**Background**

Garages, farms and hire yards have to get grease off vehicles, floors and machines, and cold water only smears it. They need a mobile, oil-fired hot water pressure washer. One person wheels it to the job, connects a tap and a wall outlet, and sprays in bursts for a few hours a day.

**Goals**

- At least 11.5 l/min at 120 bar at the nozzle, through 15 m of hose.
- Tap water heated by at least 60 K at that flow, to a temperature that the user sets.
- Two hours of hot work on one filling of heating oil.
- Detergent drawn from the user's own bucket, with an adjustable dose.
- No danger when the trigger is released, the nozzle blocks, the water fails or it gets too hot.
- It stays put on a wash floor that falls 2 %.
- It shows its running hours, for servicing.

**Constraints**

- It passes a 900 mm doorway, is at most 1,450 mm long and 1,200 mm high, and weighs at most 220 kg dry.
- Supply: single-phase 230 V from a 30 A outlet (NEMA 6-30), with ground-fault protection.
- Water inlet: 3/4 garden hose. Delivery hose: 3/8 quick coupler. Nozzles: 1/4 quick-connect.
- Nothing may flow back into the drinking water, even if the inlet sticks open.
- It works outdoors and in wet bays, among oil and detergent.
- 2,000 a year, at a middle price: cost matters, but so does repair in the field.
- The maker builds steel cleaning equipment and has its own sheet-metal and machine shops. It wants to make the pump itself, to keep the spares in its hands.
- Its pipe comes in 6 m lengths, and its bender needs 32 mm of straight pipe between two bends.

---

### What the jet and the heat demand

I aim above the brief, at 138 bar at the pump, to cover losses in coil and hose. Three 15 mm plungers with 17 mm of stroke sweep 3 × 177 mm² × 17 mm = 9.0 ml a turn. At 1,750 × 100/126 = 1,389 rpm that is 12.5 l/min. After belt slip and filling losses I expect 11.7 l/min, and a size 04.5 nozzle then holds about 130 bar. A 113 mm pulley on the pump and a size 05 nozzle would give 13.1 l/min at 132 bar, but the machine would draw 27 A, and the outlet allows it 24 A.

Water power is 11.7 × 138/600 = 2.7 kW. With friction the shaft needs an estimated 3.2 to 3.3 kW, so the motor is the 3.7 kW size.

Heating 11.7 l/min by 60 K takes 0.195 kg/s × 4.19 × 60 = 49 kW. A burner of 8.5 l/h gives about 85 kW, which leaves room for flue losses.

### Fitting a fire, a motor and a pump on one deck

| Choice | Alternative | Why it loses |
|---|---|---|
| Upright heater, fired from below | Lying lengthwise | Shell 568 + burner 220 replace 406 mm of length: 1,664 mm overall, limit 1,450 |
| Helix with flat spirals ("pancakes") above it | Helix only | The same 24.5 m of pipe needs 25 turns. The coil's top rises 150 mm and the stack stands at 1,233 mm, limit 1,200 |
| Three plungers | One of 26 mm | Same flow, but 7.3 kN on one rod, and no delivery for half of each turn |
| Two V-belts, pump beside motor | Direct coupling | It would fit, but correcting the flow takes a new crankshaft instead of a pulley |
| Open float tank | Check valve at the inlet | One worn seat lets detergent into the main |
| Four wheels | Two wheels and legs | The user lifts a share of some 225 kg at every move |

The deck lies 450 mm up. The burner hangs 220 mm below its underside and still clears the rear axle by 66 mm. The fuel tank lies low at the front, between bumper and stop. The axles are 15.9 mm S355 bar. If two diagonal wheels carry everything, each takes 1,100 N at 63 mm from the chassis: 69 N·m over 393 mm³ is 176 MPa, half the yield. That is standing weight only: the side load of a skidding turn, kerbs and the notch of the weld at the wall come on top, and must be worked out before release.

### One pipe round the flame

All the water runs through one path of 21.3 × 2.6 mm pipe: twelve turns of helix, then five pancakes. At 138 bar the hoop stress is 13.8 × 18.7/(2 × 2.6) = 50 MPa, and an estimated 65 MPa where the tightest bends thin the wall. The 6 m limit divides the coil into five pipes, the longest about 5.4 m. Their four butt welds lie on chords across the chamber or in the pancakes' open eye, where a torch reaches them.

Gas takes the easiest way out, so two plates steer it. A 200 mm baffle with a ceramic plug shuts the eye above the flame and sends the gas between the helix's turns. A flue ring on the top pancake shuts the way round the rims, so the gas crosses the pancakes to their eye. Ceramic fibre lines the floor, wall and top.

### A pump that can be rebuilt

At 138 bar each plunger pushes 177 × 13.8 = 2.44 kN. The 10 mm wrist pin, 14 mm wide in its rod, sees 17 MPa, so it is hardened and oiled through two holes. Opposed taper bearings hold the crankshaft both ways; shims under the housings' flanges set the end play without pulling a bearing.

Each plunger has two water seals. The room between them is drilled back to the inlet, so it stays wet and returns leaks. A window between the water and oil ends lets any further leak drip out. All six check valves are the same cartridge, each under its own plug.

### Letting go of the trigger

The unloader sends water back to the pump's inlet, and a pressure switch shuts the fuel solenoid. Circulating water warms up, so a thermal protector dumps it at 63 °C. A timer stops the motor after a long idle. Behind these stand a thermostat, a 135 °C cut-out and a 170 bar relief valve on the outlet block.

The float tank's overflow is 80 mm wide and lies 46 mm below the spout. At 25 l/min it runs about 20 mm deep, which leaves 25 mm of air.

A toggle brake presses 6 mm into one rear tyre and locks 7° past centre.

### Making 2,000 a year

| Pieces | Material | Process | What it asks of the shape |
|---|---|---|---|
| Chassis, bumper, guards, box, brackets | S235, DC01, 1.5 to 3 mm | Laser, fold, weld, powder-coat | Corner reliefs, holes clear of bends |
| Handle, hooks | S235 tube and rod | Bend | Straights between bends |
| Coil | S235 pipe | Bend, weld | 32 mm straights, open welds |
| Lid with stack | DC01, 1.2 mm | Spin in one piece | Generous radii |
| Stack guard | DC01, 1.5 mm | Laser, roll, weld to the lid | Level legs, with air gaps between them |
| Crankcase, rods, caps | A356 | Gravity die-cast, machine | Draft, stock on seats |
| Crankshaft | 42CrMo4 | Turn, harden, grind | Undercuts at shoulders |
| Bearing housings | 6061-T6 | Turn | Seats cut in one chucking |
| Pump manifold | Brass CW617N | Hot-forge, drill | 3° draft, straight crossing bores |
| Plugs, rings, outlet block | Brass C360 | Turn or mill from bar | Stock sections |
| Fuel tank | HDPE | Rotational moulding | Round corners, openings cut afterwards |
| Float tank | PP | Injection moulding | 2° draft |
| Wand, grip | 304 pipe, PA6-GF30 | Thread; mould over the pipe | Thin ribs |

Motor, burner, wheels, belts, pulleys, bearings, seals, valves, gun, hoses and electrics are bought to standard sizes, which also helps repair.

### Building it up

1. Weld and coat the chassis, handle, wrap, lid with guard, and box. The lid and its guard take heat-proof paint, because the stack would burn powder off. Weld the coil, tacking on the flue ring before the outlet socket.
2. Build the pump on the bench: rods, crankshaft, caps, bearings, housings, seals, plungers, manifold.
3. Fit the brake. Stack insulation, coil, wrap and lid; bolt the burner underneath.
4. Mount motor, pump and guard; fit and tension the belts; close the cover.
5. Fit tanks, bumper, fittings and hoses, then the control box and wiring.
6. Bolt on the handle, slide on the wheels, and screw gun and wand together. Test earth, leaks, pressure and smoke.

### The brief, line by line

| Target | Verdict |
|---|---|
| 11.5 l/min at 120 bar | To be tested; estimate 11.7 l/min at 130 bar, because the slow pump that the outlet demands leaves little above the target |
| 60 K | To be tested; at an estimated 79 % efficiency, 67 kW gives 82 K. The panel's thermostat sets 30 to 120 °C; how closely the water follows is open until its sensor reaches into the stream |
| Two hours on a filling | Met: (26.8 − 5) l / 8.5 l/h = 2.6 h |
| Detergent, adjustable | To be tested: a needle valve sets the dose, but the pump's suction must lift it from the bucket |
| Safe in faults | Missed: the temperature sensors lag. Once they reach into the stream, every fault is to be tested on the first machine |
| Stays put on 2 % | Missed on uneven ground: only one wheel is braked, and it can hang free. The other rear wheel needs a brake too; work out where its pivots and stops sit on the right wall, then test both on the slope |
| Running hours | Met: the meter is fed from the contactor's coil. On the burner's switch it would also count after the timer has stopped the motor |
| Size | Met: 1,282 × 736 × 1,183 mm, within 1,450 × 900 × 1,200 mm |
| 220 kg dry | Met: 195 kg by calculation |
| 30 A outlet | To be tested. With the 113 mm pulley, 5,500 W / 230 V = 24 A, but 27 A at a power factor of 0.9, and the US code allows one plugged-in machine 24 A on a 30 A circuit. With the 126 mm pulley the size 04.5 nozzle passes 11.7 l/min at 132 × (11.7/(0.9 × 13.1))² = 130 bar, and the motor takes 11.7 × 130/(13.1 × 132) = 88 % of its 5,300 W. With the burner's 200 W that is 4,860 W, so 23.5 A. Only 0.5 A is left: check the motor's real power factor, then test flow, current and starting |
| Connections | Met: 3/4 garden hose, 3/8 coupler, 1/4 quick-connect; NEMA 6-30 plug with a 30 A in-line GFCI |
| No backflow | Not shown for a stuck inlet: 25 l/min leaves 25 mm of air, but the flow through a stuck valve is still to be measured. If it is higher, the overflow must be wider |
| Pipe and bender limits | Met: longest pipe 5.4 m of 6 m, shortest straight 32 mm of 32 mm |
| Outdoors, wet bays, oil and detergent | Not shown: the control box has a gasket and sealed switches, but the motor has open air slots. Ask its maker for a rating against spray, or give it a hood; then hose down the whole machine |
| Middle price | Not costed: parts, material and hours at 2,000 a year must be added up before release |

Trade-offs I accept, except where a change is named:

- The coil's 1.6 m² is small for 85 kW. I estimate flue gas at about 395 °C; measure it first. A guard on the lid keeps hands off the stack. It stands 37 mm away, out of the gas, which would heat it, and rises 100 mm above the stack, where 1,200 − 1,083 = 117 mm are free. The stack still radiates onto it, so measure how hot the guard itself gets: it must not burn a hand either, or it needs a second, cooler shell.
- The temperature sensors sit in the outlet block's metal, not in the water, so they lag. They must reach into the stream in pockets that bear its pressure, which takes a wider bore and a cut-out with a slim probe; test how fast it acts.
- The fuel tank has no drain and keeps about 5 litres below its outlet.
- The belts have only 10 mm of take-up, and the oil sight glass is hard to see.
- The wheels do not swivel, so turning means skidding or tipping the cart. That misses the one person who has to wheel it to the job. The front wheels must become swivel castors. Under the chassis, where the fuel tank lies, only 166 mm are free, and a castor that fits there has a wheel of about 125 mm, small for a farmyard. Work out its size and its seat, and the sideways stability afresh.

The second brake, the swivel castors and the sensors' pockets, with the wider bore and the slim cut-out, are not in the model that follows yet, and there is no release without them.

design.py (build123d, millimetres) builds the pieces and their assembly, and ends with product, the parts list, where each made piece names the folder of its shop programs. Its other words: bodies: what moves as one, the first standing still; joins: how the copies of a body hold; joints: a tree, each at 0 in the pose drawn; flexible: thin and springy; stops: copies that meet at the end of a range; loops: pins that close a linkage; couples: gears, screws, belts and cables; rolls: how it runs on the floor; cables: drawn only; order: each copy with the way it comes from, and how far; show: about six seconds of the product at work; along: threaded on before the wire is fixed; beside: lies by the product; tube: a soft hose that may be pinched shut; in_place: wound, tied or threaded where it sits; yearly: how many are made in a year; spec: the ratings, loads, sizes and flows of such a product; turn: leaves its place by turning; aside: pushed off its place meanwhile. Part 1 of 4:

FILE: design.py
"""Oil-fired hot water pressure washer: a cart with motor, belts, triplex pump, coil, burner and gun."""
from itertools import pairwise
from math import acos, asin, ceil, copysign, cos, degrees, radians, sin, sqrt, tan

from build123d import *


O, X, Y, Z = Vector(), Vector(1, 0, 0), Vector(0, 1, 0), Vector(0, 0, 1)
ADD, CUT, KEEP = Mode.ADD, Mode.SUBTRACT, Mode.INTERSECT
SIDES = (-1, 1)

# Threads: major diameter and pitch
M4, M5, M6, M8, M10 = (4, 0.7), (5, 0.8), (6, 1), (8, 1.25), (10, 1.5)
M10F, M14F, M16F, M20F, M24F, M25F, SPOUT = (10, 1), (14, 1), (16, 1.5), (20, 1.5), (24, 1.5), (25, 1.5), (57, 4)
R14, R38, R12 = (13.16, 1.337), (16.66, 1.337), (20.96, 1.814)  # ISO 7 pipe threads, taper R in parallel Rp
G38, G12 = R38, R12  # ISO 228, parallel: they seal on a cone or a washer
GARDEN = (27, 2.209)  # 3/4 garden hose
CLINCH_HOLE = 8.7  # for an M6 self-clinching nut
DRILL_POINT, LEAD_IN, SEAM_GAP = 140, 30, 0.3

# Cart: x runs from the chassis's front edge to the handle
PLATE, SHEET, THIN = 3, 2, 1.5  # sheet thicknesses
LENGTH, HALF, DECK, SILL, LIP, LEDGE = 916, 254, 450, 166, 27, 45
WALL_Y, UNDER = HALF - PLATE, DECK - PLATE
AXLES, AXLE_D, AXLE_HALF = (126, 650), 15.875, 368
WHEEL_R, TYRE_W, TRACK, RIM_R, TREADS = 152.5, 102, 317, 102, 36
SPACER_D, SPACER_BORE, SPACER_L, HUB_L, COLLAR_L = 32, 17, 12.5, 76, 12.5
HUB_Y = HALF + 2 * SPACER_L + 0.25
POST, POST_WALL, POST_H, POST_AT = 38.1, 3, 470, (549, -228, DECK)
POST_DRAIN = (POST_AT[0] + 13, POST_AT[1])  # a hole in the deck, inside the open post and beside its beam
BUMPER_X, BUMPER_HALF, BUMPER_TOP, BUMPER_SLOTS = -92, 210, 341, ((274, 100), (211, 140))  # slots: height, start
BUMPER_STUDS, BUMPER_PIN = [(25, s * 226) for s in SIDES], (22, 329)
BEAM, BEAM_WALL, BEAM_HALF, BEAMS = (30, 20), 2, WALL_Y - PLATE, (75, 200, 546)  # under the deck, for belt pull, heater and post
NOZZLE_HOLES, NOZZLE_SEAT, NOZZLE_GRIP = [(x, 226) for x in (680, 725, 770)], 16, 11  # the grommets grip a 1/4 quick-connect shank, 11.8
SLIT = (16, 391)  # in each side's front edge: length and height

# Handle
TUBE_D, TUBE_WALL, TUBE_R, LEAN, SLANT, LEG_HOLE = 33.7, 2.6, 76, 30, 322, 9
LEG_X, LEG_Y, LEG_FOOT, KNEE, LEG_BOLTS = 894, WALL_Y - TUBE_D / 2, 185, 823, (215, 405)
HOOK_D, HOOK_Z, HOOK_SHANK, HOOK_REACH, HOOK_TIP = 9.5, 633, 150, 102, 56

# Fuel tank
TANK_X, TANK_L, TANK_HALF, TANK_H, TANK_WALL, TANK_R, TANK_BLEND = 3, 297, 238, 251, 4, 14, 4
TANK_BEVEL, TANK_SHOULDER, TANK_CREST = 75, 45, (-105, 52)
NECK_D, NECK_L, NECK_BORE = 57, 80, 44
NECK = Plane((11, -165, TANK_H - TANK_BEVEL + 11), x_dir=Y, z_dir=Z - X)
TANK_RIBS = [(TANK_L / 2, -32), (TANK_L + 32, 110), (200, TANK_H + 32)]  # axes of three round grooves that stiffen it
TANK_PORTS, PORT_D = [(-160, 46), (-130, 170)], 14  # supply and return
TANK_AT, TANK_PLAY = Vector(TANK_X, 0, SILL + PLATE), 3  # room for the moulding's 1 %

# Brake: a toggle on the left rear tyre, drawn released
BRAKE_T, BRAKE_R, BRAKE_Y, SHOE_ARM, SHOE_FACE, BITE = 6, 10, HALF + 6.5, 64, 32, 6
CRANK_ARM, LEVER_L, LEVER_W, RELEASED, PAST_CENTRE = 28, 108, 28, 55, 7
LEVER_AT, SHOE_AT, PIVOT_D, STOP_D = Vector(750, BRAKE_Y, 356), Vector(710, BRAKE_Y, 330), 12, 16
SEAT_Y, PIVOT_L = HALF + 2.5, 12  # the shoulder screws stand on hard washers, and leave 2 for the wave washers

# Drive: NEMA 184T motor, two B-section belts
SHAFT_Z, MOTOR_Y, MOTOR_SHAFT, SHOULDER = DECK + 114.3, -140, 28.575, 78
MOTOR_BOLTS = [(SHOULDER + 69.85 + i * 139.7, MOTOR_Y + s * 95.25) for i in (0, 1) for s in SIDES]
MOTOR_PULLEY, PUMP_PULLEY, CENTRES, GROOVES = 100, 126, 214, (26, 45)
BELT_W, BELT_H, BELT_FLANK = 17, 11, 19
SLACK, TAKE_UP = 20, 10  # how far the pump slides, to fit the belts and to tension them
COVER_X, COVER_HALF, COVER_H, COVER_BEVEL = (2, 88), 245, 230, 38
COVER_SCREW, COVER_VENTS = (45, 16), (107, 132.5, 158)
BADGE, BADGE_Z = (250, 86, 1), 111
RIVETS = [(s * (BADGE[0] / 2 - 9), t * (BADGE[1] / 2 - 9)) for s in SIDES for t in SIDES]
GUARD_BOLTS, PLATE_SCREWS = [(50, s * 170) for s in SIDES], (-70, 70)

# Pump, about its crank axis: x along the shaft, y toward the manifold
PUMP_AT = Vector(182, MOTOR_Y + CENTRES, SHAFT_Z)
BORES, PHASES, THROW, ROD_L = (-40, 0, 40), (120, 0, 240), 8.5, 70
PIN_D, PIN_W, WEB_D, WEB_END, JOURNAL, SHAFT_D = 30, 22, 50, 58, 25, 24
SHAFT_TAIL, SHAFT_STEP, SHAFT_TIP = 74, PUMP_AT.X - SHOULDER, 154
KEY_W, KEY_DEEP, KEY_L, KEY_AT = 8, 4, 40, 129
BEARING_D, BEARING_T, SEAL_D, SHIM = 52, 16.25, 40, 0.5  # bearing 30205, seal 25 x 40 x 7; the shims under the flanges are chosen for 0.05 of end play
UNDERCUT_R, UNDERCUT = 1, 0.8
CASE_BACK, CASE_FRONT, CASE_SIDE, CASE_FOOT, STOCK = -52, 140, 74.5, -68, 1.5
ROOM_HALF, ROOM_H, ROOM_FRONT, SPIGOT, FLANGE_D, FLANGE_T = 56, 41, 72, 62, 96, 10
GUIDE_D, OIL_SEAL_D, OIL_SEAL_Y, NOSE_H, FILLER_Y, FILLER_Z = 25, 32, 101, 22, 56, 56
FEET = [(s * 32, y) for s in SIDES for y in (-5, 84)]
HOUSING_SCREWS = [(s * 28, t * 28) for s in SIDES for t in SIDES]
BACK_SCREWS, BACK_HOLE = [(s * 56, t * 48) for s in SIDES for t in SIDES], 6.6
BACK_SIZE, BACK_WINDOW, BACK_T, BACK_GAP, OIL_DRAIN = (132, 112, 8), (2 * ROOM_HALF, 2 * ROOM_H, 6), 6, 0.8, -35
HEAD_BOLTS = [(x, s * 14) for x in (-60, -20, 20, 60) for s in SIDES]
BIG_END, BIG_W, SMALL_W, EYE_D, CAP_H, CAP_SCREW = PIN_D + 0.06, 20, 14, 18, 13, 21.5
WRIST, WRIST_L, DOWEL, DOWEL_L, DOWEL_Z = 10, 22, 3, 8, 6  # hardened pins, ISO 8734
CROSSHEAD, PLUNGER_D, PLUNGER_L, SLOT_W, SLOT_END = (-10, 48), 15, 50, SMALL_W + 0.6, 11  # along the plunger rod, from its pin
GLAND_D, CUP_H, WET_D, WET_L = 23, 5, 30, 11  # U-cups 15 x 23 x 5; the room between the two on each plunger is open to the inlet
RING_D, RING_T, RING_L, BACKING_L = 36, 3, 6, 8
VALVE_Y, HEAD_FRONT, HEAD_TOP, HEAD_SIDE, HEAD_SEAT = 188, 208, 52, 70, 198
INLET_Y, INLET_Z, OUTLET_Z, POCKET, VALVE_L, PLUG_AF, PLUG_HEAD = 158, -33, 31, 36, 20, 30, 9
BASE_HALF, BASE_Y, BASE_H = 55, (-76, 118), SHAFT_Z + CASE_FOOT - DECK
BASE_BOLTS, LUG_Y, LUG_T, TENSION_Z = [(s * 75, y) for s in SIDES for y in (-55, 84)], 238, 5, 32

# Heater, about its axis on the deck
HEATER_AT, WRAP_R, WRAP_T, WRAP_H = Vector(709, 0, DECK), 203, 1.2, 568
STACK_D, STACK_TOP, STACK_BLEND, LID_RISE, LID_SKIRT, LID_PLAY, LID_CORNER = 203, 633, 16, 38, 24, 0.5, 5
SHIELD_R, SHIELD_RISE, SHIELD_GAP = 140, 100, 12  # the stack's guard: radius, height above the stack, air gap over the lid
PIPE_D, PIPE_WALL, COIL_R, COIL_PITCH, COIL_Z = 21.3, 2.6, 155, 25, 37  # one water path: a helix round the flame, then five pancakes over it
HELIX = [(180, 2030), (2170, 4020), (4160, 4810)]  # the angles between which each of three 6 m pipes is wound
BEND_R, STRAIGHT, CHORD_CORNER = 50, 32, 68  # the bender needs that straight between two bends
INLET_L, OUTLET_RISE, OUTLET_TURN, OUTLET_L, SOCKET_D, SOCKET_L, SOCKET_IN = 158, 58, 29, 129, 30, 36, 10
STRAP_R, STRAP_W, STRAP_H, STRAP_BOLT, STRAPS, STEADY_Z, STEADY_L = COIL_R + PIPE_D / 2, 28, 557, 152, (-66, 24, 114, 204), 376, 30.5
FOOT_R, FOOT_TOE, WRAP_FEET, BLANKET_R, FLOOR_T, RETAINER_R = 185, 10, (-15, 105, 225), 177, 25, STRAP_R + 5
FLUE_BORE, FLUE_PLAY = 180, 1  # the flue ring's bore, and its room to straps, feet and blanket
BAFFLE_D, PLUG_T, NOTCH = 200, 25, (141, 44, 50)  # the wrap's notch for the inlet: angle, width, height
BURNER_D, BURNER_STUDS = 102, [(s * 60, t * 60) for s in SIDES for t in SIDES]
NIPPLE_L, BLOCK, INLET_H, PORT = 80, 40, 72, 9  # PORT: how far a pipe thread goes in

# Control box, from the middle of its lower back edge
BOX_AT, BOX_HALF, GASKET = Vector(484, 0, 837), 125, 2
BOX_LINE = [(2, 191), (-104, 191), (-122, 67), (-68, 0)]
SWITCHES, METER_U, KNOB_U, PANEL_SCREW, CHIN_SCREW = (-88, -49), 0, 60, 113, 90
BOX_BOLTS = [(s * 40, z) for s in SIDES for z in (78, 130)]
GLANDS, GLAND_X = [(88, M25F), (35, M20F), (-15, M25F), (-65, M20F)], -33
GEAR = {"Contactor": (88, 92, [(0, -46), (0, 46)]), "Transformer": (-86, 92, [(0, -44), (0, 44)]),
        "Timer": (0, 104, [(0, 0)]), "Relay": (0, 162, [(-32, 0), (32, 0)]), "Fuse holder": (72, 169, [(-22, 0), (22, 0)])}  # place and screws
GEAR_SCREWS = [(y + u, z + v) for y, z, screws in GEAR.values() for u, v in screws]
EARTH, PANEL_EARTH, DECK_EARTH = (10, 45), (0, 24), (480, -15)

# Float tank and detergent valve, on the left
FLOAT_X, FLOAT_Y, FLOAT_SIZE, FLOAT_WALL, WATER_Z, SUCTION_Y, FOOT_VALVE_Z = 385, 132, (120, 208, 210), 2.5, 410, 66, 300
WEIR_Z, WEIR_W, SHANK_L = 350, 80, 22  # 46 under the spout, which leaves an air gap of 25 while 25 l/min overflow
FLOAT_STUDS = [(s * 67, t * 70) for s in SIDES for t in SIDES]
THUMB_SCREWS, SOAP_Z = [(s * 46, 20) for s in SIDES], 28
CORD_AT, LEAD_AT, SOAP_AT = (483, 85), (480, 30), (475, 215)  # ways through the deck

# Gun and wand, from the gun's outlet
WAND_D, WAND_WALL, WAND_L, WAND_IN, GRIP_D, RIBS, RIB_PITCH = 13.5, 2.3, 798, -2, 40, 24, 13
GAUGE_L, WAND_THREAD, TAPER, GUN_NOSE = 6, 9.7, 16, 10  # ISO 7 R1/4: gauge length, useful thread and taper
WAND_AT, GRIP_AT = (Plane(x * X, x_dir=Z, z_dir=-X).location for x in (WAND_IN, -18))
GUN_AT = Pos(147, -561, GRIP_D / 2) * Rot(0, 0, -50)


def at(point, z=Z, x=None):
    return Plane(point, x_dir=x, z_dir=z).location


def polar(r, angle, z=0):
    return Vector(r * cos(radians(angle)), r * sin(radians(angle)), z)


def spot(place, *point):
    return (place * Pos(*point)).position


def rod(d, a, b, mode=ADD):
    way = Vector(b) - Vector(a)
    with Locations(at(a, way) * Pos(0, 0, way.length / 2)):
        Cylinder(d / 2, way.length, mode=mode)


def hexagon(flats, a, b, mode=ADD):
    with BuildSketch(at(a, Vector(b) - Vector(a))) as face:
        RegularPolygon(flats / 2, 6, major_radius=False)
    extrude(face.sketch, (Vector(b) - Vector(a)).length, mode=mode)


def block(xs, ys, zs, r=0, mode=ADD, place=Pos()):
    """A box between two values on each axis; a single number stands for plus and minus."""
    spans = [s if isinstance(s, tuple) else (-s, s) for s in (xs, ys, zs)]
    with BuildPart() as box:
        with Locations(tuple(sum(s) / 2 for s in spans)):
            Box(*(abs(b - a) for a, b in spans))
        if r:
            fillet(box.edges(), r)
    add(box.part.moved(place), mode=mode)


def slab(plane, points, a, b, r=0, mode=ADD):
    """An outline on a plane, extruded from a to b along its normal."""
    with BuildSketch(plane.offset(a)) as face:
        Polygon(*points, align=None)
        if r:
            fillet(face.vertices(), r)
    extrude(face.sketch, b - a, dir=plane.z_dir, mode=mode)


def holes(plane, d, points, a, b, length=0, angle=0):
    """Round holes, or slots of that length, cut from a to b along the plane's normal."""
    with BuildSketch(plane.offset(a)) as face:
        with Locations(*points):
            SlotOverall(length, d, rotation=angle) if length else Circle(d / 2)
    extrude(face.sketch, b - a, dir=plane.z_dir, mode=CUT)


def turned(profile, place=Pos(), mode=ADD):
    """A closed outline of (diameter, z), revolved about z."""
    with BuildSketch(Plane(place * Plane.XZ.location)) as face:
        Polygon(*[(d / 2, z) for d, z in profile], align=None)
    revolve(face.sketch, Axis.Z.located(place), mode=mode)


def fold(plane, points, t, a, b, r=None):
    """Sheet bent along a middle line, from a to b along the plane's normal; the inside radius is one thickness."""
    with BuildSketch(plane.offset(a)) as face:
        with BuildLine():
            FilletPolyline(*points, radius=(r or t) + t / 2)
        trace(line_width=t)
    extrude(face.sketch, b - a, dir=plane.z_dir)


def swept(path, d, bore=0):
    with BuildSketch(Plane(path @ 0, z_dir=path % 0)) as face:
        Circle(d / 2)
        if bore:
            Circle(bore / 2, mode=CUT)
    sweep(face.sketch, path)


def bent(points, r):
    with BuildLine() as line:
        FilletPolyline(*points, radius=r) if len(points) > 2 else Line(*points)
    return line.wire()


def hole(point, along, d, depth, kind="drill", lead=0):
    """A machined hole. kind: drill (pointed), flat (flat floor) or fine (bored or reamed); lead: a cone for a seal, so much wider a side."""
    return {"at": Vector(point), "along": along, "d": d, "depth": depth, "kind": kind, "lead": lead}


def tapped(point, along, thread, length, depth, kind="drill"):
    return hole(point, along, round((thread[0] - thread[1]) * 20) / 20, depth, kind) | {"thread": thread, "length": length}


def drill(table):
    for h in table:
        d, depth = h["d"], h["depth"]
        tip = depth + (h["kind"] == "drill") * d / 2 / tan(radians(DRILL_POINT / 2))
        mouth = [(h["thread"][0], 0), (h["thread"][0], h["length"]), (d, h["length"])] if "thread" in h else [(d, 0)]
        if h["lead"]:
            mouth = [(d + 2 * h["lead"], 0), (d, h["lead"] / tan(radians(LEAD_IN)))]
        turned([(0, 0), *mouth, (d, depth), (0, tip)], at(h["at"], h["along"]), CUT)


def inset(points, by):
    """An open outline moved to its left, each stretch by its own amount."""
    ways = [(Vector(b) - Vector(a)).normalized() for a, b in pairwise(points)]
    lines = [(Z.cross(w), Z.cross(w).dot(Vector(p)) + d) for w, p, d in zip(ways, points, by)]
    corners = [((c * m.Y - k * n.Y) / n.cross(m).Z, (k * n.X - c * m.X) / n.cross(m).Z) for (n, c), (m, k) in pairwise(lines)]
    ends = [tuple(Vector(points[i]) + lines[i][0] * by[i])[:2] for i in (0, -1)]
    return [ends[0], *corners, ends[1]]


SIDE = Plane.XZ  # its normal is -y
FRONT = Plane.YZ  # its normal is +x


# ---------------------------------------------------------------- Cart

PANCAKES = Rot(0, 0, STRAPS[1])  # their straights lie along its y, and their rims touch two of the straps
PANCAKE_Z = COIL_Z + COIL_PITCH * (HELIX[-1][1] - HELIX[0][0]) / 360
PANCAKE_R = sqrt((COIL_R - STRAIGHT / 2) ** 2 - (COIL_PITCH / 2) ** 2)
INWARD = [(-1) ** (k + 1) * (PANCAKE_R - k * COIL_PITCH / 2) for k in range(7)]  # x of a pancake's straights
EYE_X = 2 * BEND_R + INWARD[-1]
LAST_BEND = PANCAKES * Pos(EYE_X, 29, PANCAKE_Z + 4 * COIL_PITCH + OUTLET_RISE) * Rot(0, 0, 90 + OUTLET_TURN)
SOCKET = LAST_BEND * Pos(OUTLET_L - SOCKET_IN, 0, 0)
OUTLET = Pos(HEATER_AT) * SOCKET * Pos(SOCKET_L + NIPPLE_L - 2 * PORT + BLOCK / 2, 0, 0)
RELIEF_REACH = 22
DRAIN = spot(OUTLET, 0, BLOCK / 2 + RELIEF_REACH, -20)
HEATER_BOLTS = [HEATER_AT + polar(r, a) for r, angles in ((STRAP_BOLT, STRAPS), (FOOT_R, WRAP_FEET)) for a in angles]
GROMMETS = [(DRAIN.X, DRAIN.Y), LEAD_AT, SOAP_AT]


def shifted(points, x, y):
    return [(x + u, y + v) for u, v in points]


def make_chassis():
    t, y, low, top = PLATE, HALF - PLATE / 2, SILL + PLATE / 2, DECK - PLATE / 2
    with BuildPart() as chassis:
        fold(FRONT, [(HALF - LEDGE, low), (y, low), (y, top), (-y, top), (-y, low), (LEDGE - HALF, low)], t, 0, LENGTH)
        for x, way, half in ((0, 1, HALF - 10), (LENGTH, -1, LEG_Y - 22)):  # front and rear lips, with reliefs
            block((x, x + way * 9), HALF - 6, (UNDER, DECK), mode=CUT)
            block((x, x + way * 4), HALF, (DECK - 6.5, DECK), mode=CUT)
            fold(SIDE, [(x + way * 20, top), (x + way * t / 2, top), (x + way * t / 2, DECK - LIP)], t, -half, half)
        for s in SIDES:
            block((LEG_X - 19, LENGTH), (s * (LEG_Y - 19), s * HALF), (DECK - 8, DECK), mode=CUT)  # the leg's hole runs through the bend
            for x in AXLES:  # axle lugs
                block((x - 50, x + 50), (s * 200, s * HALF), (SILL, SILL + 9), mode=CUT)
                slab(SIDE, shifted([(-46, 9), (-46, 0), (-20, -38), (20, -38), (46, 0), (46, 9)], x, SILL), -s * HALF, -s * WALL_Y)
            for z in LEG_BOLTS:
                block((LEG_X - 4.25, LEG_X + 4.25), (s * WALL_Y, s * HALF), (z - 4.25, z + 4.25), mode=CUT)
        holes(SIDE, AXLE_D + 0.3, [(x, WHEEL_R) for x in AXLES], -HALF, HALF)
        holes(Plane.XY, 6, BUMPER_STUDS, SILL, SILL + t)
        holes(SIDE, 6, [BUMPER_PIN], -HALF, HALF)
        holes(SIDE, t, [(0, SLIT[1])], -HALF, HALF, 2 * SLIT[0])
        for d, points in ((21.8, [(FLOAT_X, WATER_Z)]), (10.2, [(p.X, p.Z) for p in (LEVER_AT, SHOE_AT, *BRAKE_STOPS)])):
            holes(SIDE, d, points, -HALF, -WALL_Y)
        for d, points in ((9, MOTOR_BOLTS + shifted(BASE_BOLTS, PUMP_AT.X, PUMP_AT.Y)), (7, [(896, -153)]),
                          (7, GUARD_BOLTS + [(p.X, p.Y) for p in HEATER_BOLTS]), (BURNER_D + 2, [(HEATER_AT.X, 0)]),
                          (6, shifted(BURNER_STUDS, HEATER_AT.X, 0) + shifted(FLOAT_STUDS, FLOAT_X, FLOAT_Y) + [DECK_EARTH, POST_DRAIN]),
                          (CLINCH_HOLE, shifted(THUMB_SCREWS, FLOAT_X, FLOAT_Y)), (25.3, [CORD_AT]), (25, GROMMETS), (NOZZLE_SEAT, NOZZLE_HOLES)):
            holes(Plane.XY, d, points, UNDER, DECK)
        holes(Plane.XY, 64, [(FLOAT_X, FLOAT_Y - 10)], UNDER, DECK, 170, 90)  # hatch over the float valve
    return chassis.part


def box_tube(w, h, wall, length):
    with BuildPart() as tube:
        with BuildSketch():
            RectangleRounded(w, h, wall + 1)
            RectangleRounded(w - 2 * wall, h - 2 * wall, 1, mode=CUT)
        extrude(amount=length)
    return tube.part


def make_post():
    return box_tube(POST, POST, POST_WALL, POST_H)


def make_beam():
    return box_tube(*BEAM, BEAM_WALL, 2 * BEAM_HALF)


def make_axle():
    with BuildPart() as axle:
        rod(AXLE_D, -AXLE_HALF * Z, AXLE_HALF * Z)
    return axle.part

def ring(outside, bore, length):
    with BuildPart() as part:
        turned([(bore, 0), (outside, 0), (outside, length), (bore, length)])
    return part.part


def make_spacer():
    return ring(SPACER_D, SPACER_BORE, SPACER_L)


def make_tank_stop():
    t, y = PLATE, TANK_HALF + TANK_PLAY + PLATE / 2
    with BuildPart() as stop:
        fold(Plane.XY, [(-240, -y), (t / 2, -y), (t / 2, y), (-240, y)], t, 0, 24)
        fold(SIDE, [(t / 2, 10), (t / 2, 32 - t / 2), (20, 32 - t / 2)], t, -230, 230)
    return stop.part

def make_bumper():
    t, low, y = SHEET, SILL - SHEET, WALL_Y - SHEET
    plan = [(40, y), (2, y), (BUMPER_X + 1, BUMPER_HALF), (BUMPER_X + 1, -BUMPER_HALF), (2, -y), (40, -y)]
    with BuildPart() as bumper:
        fold(Plane.XY, plan, t, low + 9, BUMPER_TOP - 4)
        face = BUMPER_X + t / 2
        fold(SIDE, [(face + 13, BUMPER_TOP + 13), (face, BUMPER_TOP), (face, low + 1), (-60, low + 1)], t, 6 - BUMPER_HALF, BUMPER_HALF - 6)
        fold(SIDE, [(-70, low + 1), (TANK_X - 1.5, low + 1), (TANK_X - 1.5, low + 34)], t, -190, 190)  # holds the tank back
        for s in SIDES:
            slab(Plane.XY, [(-84, s * 180), (-84, s * 204), (0, s * 242), (45, s * 242), (45, s * 194), (-8, s * 194), (-8, s * 180)], low, SILL)
            wing = at((2, s * y, 0), Z, (1 - BUMPER_X, s * (y - BUMPER_HALF), 0))
            fold(Plane(wing * FRONT.location), [(0, BUMPER_TOP - 10), (0, BUMPER_TOP), (-s * 13, BUMPER_TOP + 13)], t, -90, -8)  # the lip goes on along the wings
            for z, start in BUMPER_SLOTS:
                slab(FRONT, [(s * start, z + 6), (s * (start + 6), z - 6), (s * HALF, z - 6), (s * HALF, z + 6)], BUMPER_X, -15, mode=CUT)
                block((-28, -8), 5, (z - 6, z + 6), mode=CUT, place=wing)  # the slot's end, square to the wing
            block((-4, 50), 25, (SILL + 4, SILL + 18), mode=CUT, place=wing)  # lets it rise onto the studs
        holes(Plane.XY, 7, BUMPER_STUDS, low, SILL)
        holes(SIDE, 7, [(BUMPER_PIN[0], BUMPER_PIN[1] + 10)], -HALF, HALF, 27, 90)  # forks that rise round the pins and take a knock
    return bumper.part


def tank_body(wall=0):
    """The tank's outside, or with a wall its inside."""
    w, k, top = wall, wall * tan(radians(22.5)), TANK_H - wall
    half, back = TANK_HALF - w, TANK_L - w
    with BuildPart() as body:
        slab(SIDE, [(w, w), (back, w), (back, top), (TANK_BEVEL + k, top), (w, TANK_H - TANK_BEVEL - k)], -half, half)
        slab(FRONT, gable(half, w, top, TANK_SHOULDER + k - w), 0, TANK_L, mode=KEEP)
        fillet(body.edges(), TANK_R - w)
        with BuildPart() as crest:
            slab(SIDE, [(w, 100), (150, 100), (150, top), (28 + k, top), (w, TANK_H - 28 - k)], w - TANK_CREST[1], -w - TANK_CREST[0])
            fillet(crest.edges(), TANK_R - w)
        fillet(body.edges(Select.NEW).filter_by(GeomType.LINE), TANK_BLEND + w)
        rod(NECK_D - 2 * w, spot(NECK.location, 0, 0, -40), spot(NECK.location, 0, 0, NECK_L - w))
        fillet(body.edges(Select.NEW), TANK_BLEND + w)
        holes(SIDE, 80 + 2 * w, TANK_RIBS, -TANK_HALF, TANK_HALF)
        fillet(body.edges(Select.NEW), 8 - w)
    return body.part


NECK_HOLE = hole(NECK.origin + NECK_L * NECK.z_dir, -NECK.z_dir, NECK_BORE, 10)
TANK_HOLES = [hole((TANK_L, y, z), -X, PORT_D, 10) for y, z in TANK_PORTS]


def make_fuel_tank():
    with BuildPart() as tank:
        add(tank_body())
        add(tank_body(TANK_WALL), mode=CUT)
        drill([NECK_HOLE, *TANK_HOLES])
    return tank.part


def handle_path():
    top = Vector(LEG_X + SLANT * cos(radians(LEAN)), 0, KNEE + SLANT * sin(radians(LEAN)))
    leg = [Vector(LEG_X, 0, LEG_FOOT), Vector(LEG_X, 0, KNEE), top]
    return bent([p - LEG_Y * Y for p in leg] + [p + LEG_Y * Y for p in leg[::-1]], TUBE_R)


def make_handle():
    with BuildPart() as handle:
        swept(handle_path(), TUBE_D, TUBE_D - 2 * TUBE_WALL)
        holes(SIDE, LEG_HOLE, [(LEG_X, z) for z in LEG_BOLTS], -HALF, HALF)
    return handle.part


def hook_path():
    x = (TUBE_D + HOOK_D) / 2
    with BuildLine() as line:
        for s in SIDES:
            FilletPolyline((s * x, 0, HOOK_SHANK), (s * x, 0, 0), (s * x, HOOK_REACH, 0), (s * x, HOOK_REACH, HOOK_TIP), radius=15)
        ThreePointArc((-x, HOOK_REACH, HOOK_TIP), (0, HOOK_REACH, HOOK_TIP + x), (x, HOOK_REACH, HOOK_TIP))
    return line.wire()


def make_hose_hook():
    with BuildPart() as hook:
        swept(hook_path(), HOOK_D)
    return hook.part


def make_wand_holder():  # x runs up the handle's slant
    with BuildPart() as holder:
        block((0, 160), (0, SHEET), 12)
        for s, x in ((-1, 0), (1, 120)):
            fold(FRONT, [(1, 0), (1, s * 26), (32, s * 26), (42, s * 6)], SHEET, x, x + 40, r=8)
    return holder.part


# ---------------------------------------------------------------- Brake


def swung(vector, angle):
    return vector.rotate(Axis.Y, angle)


TO_WHEEL = Vector(AXLES[1], BRAKE_Y, WHEEL_R) - SHOE_AT
SHOE_ON = SHOE_AT + swung(TO_WHEEL.normalized(), -degrees(asin((WHEEL_R - BITE + SHOE_FACE) / TO_WHEEL.length))) * SHOE_ARM
LINK_L = (SHOE_ON - LEVER_AT).length - CRANK_ARM
KNUCKLE = LEVER_AT + swung((SHOE_ON - LEVER_AT).normalized(), -RELEASED) * CRANK_ARM
SPAN = (KNUCKLE - SHOE_AT).length
SHOE_PIN = SHOE_AT + swung((KNUCKLE - SHOE_AT) / SPAN, degrees(acos((SPAN**2 + SHOE_ARM**2 - LINK_L**2) / (2 * SPAN * SHOE_ARM)))) * SHOE_ARM
BRAKE_ON = RELEASED + PAST_CENTRE
BRAKE_STOPS = [LEVER_AT + swung(Vector(s * (LEVER_W + STOP_D) / 2, 0, 62), a) for s, a in ((-1, 0), (1, BRAKE_ON))]


def bar(a, b, width, t):
    with BuildSketch() as face:
        SlotCenterPoint((Vector(a) + Vector(b)) / 2, b, width)
    extrude(face.sketch, t)


def make_brake_lever():
    t, arm = BRAKE_T, (KNUCKLE.X - LEVER_AT.X, LEVER_AT.Z - KNUCKLE.Z)
    with BuildPart() as lever:
        bar((0, 0), arm, 18, t)
        bar((0, 0), (0, -40), LEVER_W, t)
        fold(FRONT, [(-20, t / 2), (t / 2 - LEVER_L, t / 2), (t / 2 - LEVER_L, 90)], t, -LEVER_W / 2, LEVER_W / 2, BRAKE_R)
        fillet(lever.edges().filter_by(Axis.Y).group_by(Axis.Z)[-1], 6)
        holes(Plane.XY, PIVOT_D + 0.3, [(0, 0)], 0, t)
        holes(Plane.XY, 6.3, [arm], 0, t)
    return lever.part


def make_brake_link():
    with BuildPart() as link:
        bar((0, 0), (LINK_L, 0), 18, BRAKE_T)
        holes(Plane.XY, 6.3, [(0, 0), (LINK_L, 0)], 0, BRAKE_T)
    return link.part


def make_brake_shoe():
    t = BRAKE_T
    with BuildPart() as shoe:
        rod(LEVER_W, O, t * Z)
        bar((0, 0), (SHOE_ARM + 6, 0), 21, t)
        fold(FRONT, [(0, t / 2), (SHOE_FACE - t / 2, t / 2), (SHOE_FACE - t / 2, 100)], t, SHOE_ARM - 22, SHOE_ARM + 14, BRAKE_R)
        fillet(shoe.edges().filter_by(Axis.Y).group_by(Axis.Z)[-1], 6)
        holes(Plane.XY, PIVOT_D + 0.3, [(0, 0)], 0, t)
        holes(Plane.XY, 6.3, [(SHOE_ARM, 0)], 0, t)
    return shoe.part


# ---------------------------------------------------------------- Belt guard, from the deck up

GUARD_X = COVER_X[1] - SHEET
SHAFTS_UP = SHAFT_Z - DECK


def gable(half, low, top, bevel):
    return [(-half, low), (half, low), (half, top - bevel), (half - bevel, top), (bevel - half, top), (-half, top - bevel)]


def make_belt_guard():
    t, x, y = SHEET, GUARD_X + SHEET / 2, COVER_HALF - THIN - SHEET / 2
    with BuildPart() as guard:
        slab(FRONT, gable(y - 3, 4, COVER_H - 2.5, COVER_BEVEL - 4), GUARD_X, COVER_X[1])
        fold(SIDE, [(x, 30), (x, t / 2), (14, t / 2)], t, -230, 230)
        fold(Plane.XY, [(30, -y), (x, -y), (x, y), (30, y)], t, 6, 170)
        holes(FRONT, 40, [(MOTOR_Y, SHAFTS_UP)], GUARD_X, COVER_X[1])
        holes(FRONT, 44, [(PUMP_AT.Y, SHAFTS_UP)], GUARD_X, COVER_X[1], 70)
        holes(FRONT, CLINCH_HOLE, [(PUMP_AT.Y, SHAFTS_UP + z) for z in PLATE_SCREWS], GUARD_X, COVER_X[1])
        holes(SIDE, CLINCH_HOLE, [COVER_SCREW], -COVER_HALF, COVER_HALF)
        holes(Plane.XY, 7, GUARD_BOLTS, 0, t)
    return guard.part


def make_pump_cover_plate():  # closes the guard's slot
    with BuildPart() as plate:
        with BuildSketch():
            RectangleRounded(110, 166, 8)
            Circle(JOURNAL / 2 + 3, mode=CUT)
        extrude(amount=SHEET)
        holes(Plane.XY, 7, [(0, z) for z in PLATE_SCREWS], 0, SHEET, 7 + 2 * SLACK)
    return plate.part


def make_belt_cover():
    t, (front, back) = THIN, COVER_X
    x, y, top, eave = front + t / 2, COVER_HALF - t / 2, COVER_H - t / 2, COVER_H - COVER_BEVEL
    ridge = COVER_HALF - COVER_BEVEL
    with BuildPart() as cover:
        slab(FRONT, gable(COVER_HALF - 2 * t, 0.5, COVER_H - 2 * t, COVER_BEVEL - 2 * t), front, front + t)
        fold(Plane.XY, [(back, -y), (x, -y), (x, y), (back, y)], t, 0.5, eave)
        fold(SIDE, [(x, eave), (x, top), (back, top)], t, 3 - ridge, ridge - 3)
        fold(FRONT, [(1 - y, eave + 1.5), (-ridge, top), (ridge, top), (y - 1, eave + 1.5)], t, front + 3 * t, back)
        holes(SIDE, 4, [(COVER_SCREW[0], z) for z in COVER_VENTS], -COVER_HALF, COVER_HALF, 51)
        holes(SIDE, 7, [COVER_SCREW], -COVER_HALF, COVER_HALF)
        holes(FRONT, 4.2, shifted(RIVETS, 0, BADGE_Z), front, front + t)
    return cover.part


def make_name_plate():
    with BuildPart() as plate:
        with BuildSketch():
            RectangleRounded(*BADGE[:2], 5)
        extrude(amount=BADGE[2])
        holes(Plane.XY, 4.2, RIVETS, 0, BADGE[2])
    return plate.part


def make_pump_base():  # a hat that slides on the deck
    t, x, top = PLATE, BASE_HALF - PLATE / 2, BASE_H - PLATE / 2
    with BuildPart() as base:
        fold(SIDE, [(-88, t / 2), (-x, t / 2), (-x, top), (x, top), (x, t / 2), (88, t / 2)], t, -BASE_Y[1], -BASE_Y[0])
        fold(FRONT, [(BASE_Y[1] - 10, top), (BASE_Y[1] + 8 - t / 2, top), (BASE_Y[1] + 8 - t / 2, TENSION_Z - 14)], t, -30, 30)
        holes(Plane.XY, 11, FEET, BASE_H - t, BASE_H)
        holes(Plane.XY, 9, shifted(BASE_BOLTS, 0, (SLACK - TAKE_UP) / 2), 0, t, 9 + SLACK + TAKE_UP, 90)
        drill(TAB_HOLES)
    return base.part


def make_tension_lug():
    with BuildPart() as lug:
        fold(FRONT, [(-30, LUG_T / 2), (-LUG_T / 2, LUG_T / 2), (-LUG_T / 2, TENSION_Z + 14)], LUG_T, -30, 30)
        drill(LUG_HOLES)
    return lug.part


LUG_HOLES, TAB_HOLES = [hole((0, 0, TENSION_Z), -Y, 9, 6)], [hole((0, BASE_Y[1] + 8, TENSION_Z), -Y, 9, 4)]


# ---------------------------------------------------------------- Pump


def drafted(plane, width, depth, centre, r, reach, taper):
    """A rounded pad that tapers to both sides of a parting plane."""
    with BuildSketch(plane) as face:
        with Locations(centre):
            RectangleRounded(width, depth, r) if depth else Circle(width / 2)
    for way, height in zip(SIDES, reach):
        if height:
            extrude(face.sketch, height, dir=plane.z_dir * way, taper=taper)


def crankcase_outside():  # drawn without the small fillets between its pads
    back, front = CASE_BACK - STOCK, CASE_FRONT + STOCK
    with BuildPart() as body:
        with BuildSketch(FRONT):
            with BuildLine():
                FilletPolyline((back, 0), (back, 47), (48, 47), (ROOM_FRONT + 7, 38), (ROOM_FRONT + 9, NOSE_H), (front, NOSE_H), (front, 0), radius=5)
                mirror(about=Plane.XZ)
            make_face()
        extrude(amount=70, both=True)
        with BuildSketch():
            with Locations((0, 44)):
                RectangleRounded(128, 176, 4)
        extrude(amount=50, both=True, taper=2, mode=KEEP)
        drafted(Plane.XY, 138, 22, (0, back + 9.5), 5, (57, 57), 1.5)  # rear flange
        drafted(Plane.XY, 140, 22, (0, front - 10.5), 4, (28, 28), 1.5)  # front flange
        for s in SIDES:  # bearing bosses, their ends drafted
            turned([(0, 40), (FLANGE_D + 2, 40), (FLANGE_D + 2, CASE_SIDE + 0.8), (0, CASE_SIDE + 2.6)], at(O, s * X))
        for foot in FEET:
            drafted(Plane.XY.offset(-15), 24, 0, foot, 0, (-CASE_FOOT - 15 + STOCK, 0), 2)
        drafted(Plane.XY.offset(30), 30, 0, (0, FILLER_Y), 0, (0, FILLER_Z - 30 + STOCK), 3)
        with BuildSketch():  # the window between oil and water, where leaks drip out
            with Locations((0, 116)):
                RectangleRounded(102, 14, 5)
        extrude(amount=30, both=True, taper=-2, mode=CUT)
    return body.part


def crankcase_room(prints=0):
    """The oil room with the cored bearing and guide bores; prints lengthens it into the die."""
    back = CASE_BACK - 5 - prints
    with BuildPart() as room:
        slab(FRONT, [(back, -ROOM_H), (46, -ROOM_H), (ROOM_FRONT, -33), (ROOM_FRONT, 33), (46, ROOM_H), (back, ROOM_H)], -ROOM_HALF, ROOM_HALF)
        fillet([e for e in room.edges() if e.center().Y > back + 1], 5)
        rod(SPIGOT - 4, -(CASE_SIDE + 5 + prints) * X, (CASE_SIDE + 5 + prints) * X)
        for x in BORES:
            rod(GUIDE_D - 4, (x, ROOM_FRONT - 5, 0), (x, CASE_FRONT + 5 + prints, 0))
    return room.part


CASE_HOLES = [
    *[tapped((x, y, CASE_FOOT), Z, M10, 19.4, 22) for x, y in FEET],
    tapped((0, FILLER_Y, FILLER_Z), -Z, M16F, 21, 23),
    *[tapped((x, CASE_BACK, z), Y, M6, 12, 14.5) for x, z in BACK_SCREWS],
    *[tapped((s * CASE_SIDE, y, z), -s * X, M6, 13.6, 15.5) for s in SIDES for y, z in HOUSING_SCREWS],
    *[h for x in BORES for h in (hole((x, CASE_FRONT, 0), -Y, GUIDE_D, CASE_FRONT - ROOM_FRONT + 2, "fine"),
                                 hole((x, CASE_FRONT, 0), -Y, OIL_SEAL_D + 1.5, CASE_FRONT - OIL_SEAL_Y - 7, "fine"),  # the oil seal passes freely
                                 hole((x, OIL_SEAL_Y + 7, 0), -Y, OIL_SEAL_D, 7, "fine", 0.5),
                                 hole((x, CASE_FRONT, 0), -Y, RING_D, RING_T, "fine"))],
    *[tapped((x, CASE_FRONT, z), -Y, M8, 15, 17.5) for x, z in HEAD_BOLTS]]
CASE_SEATS = [hole(s * CASE_SIDE * X, -s * X, SPIGOT, CASE_SIDE, "fine", 1) for s in SIDES]


def make_crankcase():
    with BuildPart() as case:
        add(crankcase_outside())
        add(crankcase_room(), mode=CUT)
        block(CASE_SIDE, (CASE_BACK, CASE_FRONT), (CASE_FOOT, 60), mode=KEEP)  # the milled faces
        rod(40, (0, FILLER_Y, FILLER_Z), (0, FILLER_Y, 60), CUT)
        drill(CASE_SEATS + CASE_HOLES)
    return case.part


def back_plate(t):
    with BuildSketch() as face:
        RectangleRounded(*BACK_SIZE)
    extrude(face.sketch, t)
    holes(Plane.XY, BACK_HOLE, BACK_SCREWS, 0, t)


OIL_HOLES = [tapped((0, y, BACK_T), -Z, thread, BACK_T + 3, BACK_T + 6) for y, thread in ((0, M20F), (OIL_DRAIN, M10F))]  # sight glass and drain


def make_crankcase_cover():
    with BuildPart() as cover:
        back_plate(BACK_T)
        drill(OIL_HOLES)
    return cover.part


def make_cover_gasket():
    with BuildPart() as gasket:
        back_plate(1)
        with BuildSketch():
            RectangleRounded(*BACK_WINDOW)
        extrude(amount=1, mode=CUT)
    return gasket.part


# A bearing housing's z runs outward from its shim
SPIGOT_L, SEAT_Z, O_GROOVE = CASE_SIDE - WEB_END - 1, WEB_END + BEARING_T - CASE_SIDE - SHIM, (SPIGOT - 3.2, -7.5, -4.7)
SEAL_Z = SEAT_Z + 2
SEAL_SEAT = [(SEAL_D + 1.2, SEAL_Z), (SEAL_D, SEAL_Z + 1), (SEAL_D, SEAL_Z + 7), (32, SEAL_Z + 7), (32, FLANGE_T)]
HOUSING_OUT = [(SPIGOT - 1.04, -SPIGOT_L), (SPIGOT - 0.04, 1 - SPIGOT_L), (SPIGOT - 0.04, 0), (FLANGE_D - 1, 0), (FLANGE_D - 1, FLANGE_T - 1), (FLANGE_D - 3, FLANGE_T)]
HOUSING_IN = [(BEARING_D + 1, -SPIGOT_L), (BEARING_D - 0.03, 0.5 - SPIGOT_L), (BEARING_D - 0.03, SEAT_Z), (45, SEAT_Z), (45, SEAL_Z)]
HOUSING_HOLES = [hole((x, y, FLANGE_T), -Z, 6.6, FLANGE_T + 1) for x, y in HOUSING_SCREWS]


def housing(middle):
    with BuildPart() as part:
        turned([*HOUSING_OUT, *middle[::-1], *HOUSING_IN[::-1]])
        add(ring(SPIGOT, O_GROOVE[0], O_GROOVE[2] - O_GROOVE[1]).moved(Pos(0, 0, O_GROOVE[1])), mode=CUT)
        drill(HOUSING_HOLES)
    return part.part


def make_open_housing():
    return housing(SEAL_SEAT)


def make_closed_housing():
    return housing([(0, SEAL_Z), (0, FLANGE_T)])


def make_shim():
    with BuildPart() as shim:
        add(ring(FLANGE_D - 1, SPIGOT + 1, SHIM))
        holes(Plane.XY, 6.6, HOUSING_SCREWS, 0, SHIM)
    return shim.part


def crank_ends(stock=0):
    """The turned outline of each end, from its tip to the web; stock is left for grinding."""
    journal, shaft = JOURNAL + 0.02 + stock, SHAFT_D - 0.01 + stock
    web = [(journal, WEB_END), (32, WEB_END), (32, WEB_END - 1.5), (WEB_D, WEB_END - 1.5)]
    return ([(shaft - 2, SHAFT_TIP), (shaft, SHAFT_TIP - 1), (shaft, SHAFT_STEP), (journal, SHAFT_STEP - 2), *web],
            [(d, -z) for d, z in [(journal - 2, SHAFT_TAIL), (journal, SHAFT_TAIL - 1), *web]])


CRANK_PINS = [(polar(THROW, 90 - phase), -x) for x, phase in zip(BORES, PHASES)]  # z points to the pulley


def make_crankshaft():
    nose, tail = crank_ends()
    with BuildPart() as shaft:
        turned([(0, SHAFT_TIP), *nose, *tail[::-1], (0, -SHAFT_TAIL)])
        for end, way in ((SHAFT_TIP, -Z), (-SHAFT_TAIL, Z)):  # centre holes
            turned([(0, 0), (6 * tan(radians(30)), 0), (0, 3)], at(end * Z, way), CUT)
        for centre, z in CRANK_PINS:
            with BuildSketch(Plane(centre + z * Z, x_dir=X, z_dir=-Y)) as gap:
                with Locations(((PIN_D + WEB_D) / 2, 0)):
                    Rectangle(WEB_D, PIN_W - 2 * UNDERCUT_R)
                with Locations(*[((PIN_D - UNDERCUT + WEB_D) / 2, s * (PIN_W / 2 - UNDERCUT_R)) for s in SIDES]):
                    SlotOverall(WEB_D, 2 * UNDERCUT_R)
            revolve(gap.sketch, Axis(centre, Z), mode=CUT)
        with BuildSketch(Plane.XZ) as reliefs:
            with Locations(*[((JOURNAL - UNDERCUT + WEB_D) / 2, s * (WEB_END + UNDERCUT_R)) for s in SIDES]):
                SlotOverall(WEB_D, 2 * UNDERCUT_R)
        revolve(reliefs.sketch, Axis.Z, mode=CUT)
        holes(FRONT, KEY_W, [(0, KEY_AT)], SHAFT_D / 2 - KEY_DEEP, SHAFT_D, KEY_L, 90)  # for a DIN 6885 key 8 x 7
    return shaft.part

def rod_casting():  # drawn without the small fillets between its pads
    """x runs from the big end to the wrist pin."""
    with BuildPart() as blank:
        drafted(Plane.XY, 24, 57, (10, 0), 5, (BIG_W / 2,) * 2, 3)
        drafted(Plane.XY, ROD_L - 10, 12, (ROD_L / 2 + 5, 0), 3, (4,) * 2, 3)
        drafted(Plane.XY, EYE_D, 0, (ROD_L, 0), 0, (SMALL_W / 2,) * 2, 3)
        drafted(Plane.XY, 30, 0, (21, 0), 0, (6,) * 2, 3)
    return blank.part


def cap_casting():
    with BuildPart() as blank:
        drafted(Plane.XY, CAP_H + 3, 57, (0.5 - CAP_H / 2, 0), 4, (BIG_W / 2 - 0.5,) * 2, 3)
        drafted(Plane.XY, 24, 30, (-10, 0), 9, (BIG_W / 2,) * 2, 3)
    return blank.part


BIG_END_HOLE = hole(BIG_W / 2 * Z, -Z, BIG_END, BIG_W + 1, "fine")  # bored through rod and cap, screwed together on their dowels

DOWELS = [Vector(0, s * CAP_SCREW, DOWEL_Z) for s in SIDES]  # both on one side, so that the cap goes on one way only
ROD_HOLES = [hole((ROD_L, 0, SMALL_W / 2), -Z, WRIST + 0.04, SMALL_W + 1, "fine"), *[hole((ROD_L, s * EYE_D / 2, 0), -s * Y, 3, EYE_D / 3) for s in SIDES],  # oil holes
             *[tapped((0, s * CAP_SCREW, 0), X, M5, 14, 17) for s in SIDES], *[hole(p, X, DOWEL - 0.02, DOWEL_L / 2, "fine") for p in DOWELS]]
CAP_HOLES = [*[h for s in SIDES for h in (hole((-CAP_H - 2, s * CAP_SCREW, 0), X, 10, 2, "flat"), hole((-CAP_H - 2, s * CAP_SCREW, 0), X, 5.5, CAP_H + 3))],
             *[hole(p, -X, DOWEL + 0.01, DOWEL_L / 2 + 1, "fine") for p in DOWELS]]


def big_end_half(blank, way, table):
    with BuildPart() as half:
        add(blank)
        block((0, -way * 10), 40, BIG_W, mode=CUT)
        drill([BIG_END_HOLE, *table])
    return half.part


def make_connecting_rod():
    return big_end_half(rod_casting(), 1, ROD_HOLES)


def make_rod_cap():
    return big_end_half(cap_casting(), -1, CAP_HOLES)


STEM_TIP, STEM_THREAD = CROSSHEAD[1] + PLUNGER_L + 11, 13
PLUNGER_ROD = [(6.4, STEM_TIP), (8, STEM_TIP - 0.8), (8, CROSSHEAD[1]), (GUIDE_D - 2.05, CROSSHEAD[1]), (GUIDE_D - 0.05, CROSSHEAD[1] - 2), (GUIDE_D - 0.05, CROSSHEAD[0])]
WRIST_HOLE = [hole((GUIDE_D / 2, 0, 0), -X, WRIST - 0.03, GUIDE_D + 1, "fine")]


def make_plunger_rod():
    with BuildPart() as stem:
        turned([(0, STEM_TIP), *PLUNGER_ROD, (0, CROSSHEAD[0])])
        block(SLOT_W / 2, GUIDE_D, (CROSSHEAD[0], SLOT_END), mode=CUT)
        drill(WRIST_HOLE)
    return stem.part


# The pressure ring carries the low-pressure seal; the backing ring lies on it and backs the high-pressure seal
RING_BORE, RING_GROOVE = PLUNGER_D + 0.2, (WET_D - 3.2, 1.5, 4.3)
RING_OUT = [(WET_D - 1.05, RING_L), (WET_D - 0.05, RING_L - 0.5), (WET_D - 0.05, 0), (RING_D - 0.05, 0), (RING_D - 0.05, -RING_T)]
RING_IN = [(GLAND_D + 1, RING_L), (GLAND_D, RING_L - 0.8), (GLAND_D, RING_L - CUP_H - 0.5), (RING_BORE, RING_L - CUP_H - 0.5), (RING_BORE, -RING_T)]
BACKING_OUT = [(GLAND_D - 0.05, BACKING_L), (GLAND_D - 0.05, WET_L - RING_L - 0.2), (WET_D - 2, WET_L - RING_L - 0.2), (WET_D - 2, 0)]
BACKING_IN = [(PLUNGER_D + 3, 0), (PLUNGER_D + 3, 4.5), (RING_BORE, 4.5), (RING_BORE, BACKING_L)]
BACKING_HOLES = [hole((s * (WET_D / 2 - 1), 0, 2.4), -s * X, 2.5, 7) for s in SIDES]


def make_pressure_ring():
    with BuildPart() as part:
        turned([*RING_OUT, *RING_IN[::-1]])
        add(ring(WET_D, RING_GROOVE[0], RING_GROOVE[2] - RING_GROOVE[1]).moved(Pos(0, 0, RING_GROOVE[1])), mode=CUT)
    return part.part


def make_backing_ring():
    with BuildPart() as part:
        turned([*BACKING_OUT, *BACKING_IN])
        drill(BACKING_HOLES)
    return part.part


HEAD_PARTING = Plane((0, VALVE_Y, 0), x_dir=X, z_dir=Y)  # its y is the pump's -z


def manifold_forging():  # drawn without the small fillets between its bosses
    back, front = VALVE_Y - CASE_FRONT + STOCK, HEAD_FRONT - VALVE_Y + STOCK
    with BuildPart() as blank:
        drafted(HEAD_PARTING, 2 * HEAD_SIDE + 7, 82, (0, 13), 9, (back, HEAD_SEAT - VALVE_Y + 1), 3)
        for x in BORES:
            turned([(0, -10), (28, -10), (36, -4), (36, HEAD_TOP + 1), (0, HEAD_TOP + 2.2)], Pos(x, VALVE_Y))
        drafted(HEAD_PARTING, BORES[2] - BORES[0] + 38, 38, (0, -INLET_Z), 17, (0, front), 3)
        turned([(0, -HEAD_SIDE + 8), (27, -HEAD_SIDE + 9), (27, HEAD_SIDE + 1), (0, HEAD_SIDE + 2)], at((0, VALVE_Y, OUTLET_Z), X))
    return blank.part


VALVE_MOUTHS = [(Vector(x, HEAD_FRONT, INLET_Z), Y) for x in BORES] + [(Vector(x, VALVE_Y, HEAD_TOP), Z) for x in BORES]
HEAD_HOLES = [
    *[h for x in BORES for h in (hole((x, CASE_FRONT, 0), Y, 17, VALVE_Y - CASE_FRONT + 2), hole((x, CASE_FRONT, 0), Y, WET_D, WET_L, "fine", 0.7),
                                 hole((x, CASE_FRONT + WET_L, 0), Y, GLAND_D, RING_L + BACKING_L + CUP_H + 0.5 - WET_L, "fine", 0.6))],
    *[h for x, z in HEAD_BOLTS for h in (hole((x, HEAD_FRONT, z), -Y, 14, HEAD_FRONT - HEAD_SEAT, "flat"), hole((x, HEAD_SEAT, z), -Y, 9, HEAD_SEAT - CASE_FRONT + 1))],
    *[h for p, way in VALVE_MOUTHS for h in (tapped(p, -way, M24F, 15.5, POCKET, "flat"), hole(p, -way, 26, 3.5, "fine", 0.6),
                                             hole(p, -way, 11, HEAD_FRONT - INLET_Y if way == Y else HEAD_TOP))],
    *[hole((x, VALVE_Y - 1, HEAD_TOP), -Z, 8, HEAD_TOP - INLET_Z - 6) for x in BORES],
    tapped((HEAD_SIDE, VALVE_Y, OUTLET_Z), -X, R38, 13, 16, "flat"), hole((HEAD_SIDE, VALVE_Y, OUTLET_Z), -X, 10, HEAD_SIDE - BORES[0] - 4),
    tapped((HEAD_SIDE, INLET_Y, INLET_Z), -X, R12, 14, 18, "flat"), hole((HEAD_SIDE, INLET_Y, INLET_Z), -X, 15, HEAD_SIDE - BORES[0] + 6)]
RETURN_HOLES = [hole((x, CASE_FRONT + RING_L - 1, 3 - WET_D / 2), (Y - Z).normalized(), 3, 24) for x in BORES]  # from between the seals to the inlet gallery


def make_manifold():
    with BuildPart() as manifold:
        add(manifold_forging())
        block((-90, HEAD_SIDE), (CASE_FRONT, HEAD_FRONT), (-90, HEAD_TOP), mode=KEEP)  # the milled faces
        drill(HEAD_HOLES + RETURN_HOLES)
    return manifold.part


PLUG_L, PLUG_RELIEF = POCKET - VALVE_L, (21.8, -3.5, 0)
PLUG_SHANK = [(21.8, -PLUG_L), (21.8, 2 - PLUG_L), (M24F[0], 3.1 - PLUG_L), (M24F[0], 0)]
PLUG_TOP = [(PLUG_AF - 1, PLUG_HEAD), (PLUG_AF + 6, PLUG_HEAD - 2)]
SWITCH_PORT = [tapped((0, 0, PLUG_HEAD), -Z, R14, 12, 16), hole((0, 0, PLUG_HEAD), -Z, 6, PLUG_HEAD + PLUG_L + 1)]


def make_valve_plug(table=()):
    with BuildPart() as plug:
        hexagon(PLUG_AF, O, PLUG_HEAD * Z)
        turned([(0, 0), (0, PLUG_HEAD), *PLUG_TOP, (PLUG_AF + 6, 0)], mode=KEEP)
        turned([(0, -PLUG_L), *PLUG_SHANK, (0, 0)])
        add(ring(M24F[0] + 1, PLUG_RELIEF[0], -PLUG_RELIEF[1]).moved(Pos(0, 0, PLUG_RELIEF[1])), mode=CUT)
        drill(table)
    return plug.part


def make_ported_plug():
    return make_valve_plug(SWITCH_PORT)


# ---------------------------------------------------------------- Heater


def on_helix(angle):
    return polar(COIL_R, angle, COIL_Z + COIL_PITCH * (angle - HELIX[0][0]) / 360)


def helix(a, b):
    """The turns between two angles, as arcs that run out level at both ends."""
    steps, ease = 2 * ceil((b - a) / 120), 4
    angles = [a + ease + k * (b - a - 2 * ease) / steps for k in range(steps + 1)]
    start, way = on_helix(a), polar(1, a + 90)
    with BuildLine() as line:
        for point in [polar(COIL_R, t, on_helix(a + (t - a - ease / 2) * (b - a) / (b - a - ease)).Z) for t in angles] + [on_helix(b)]:
            start, way = point, TangentArc(start, point, tangent=way) % 1
    return line.wire()
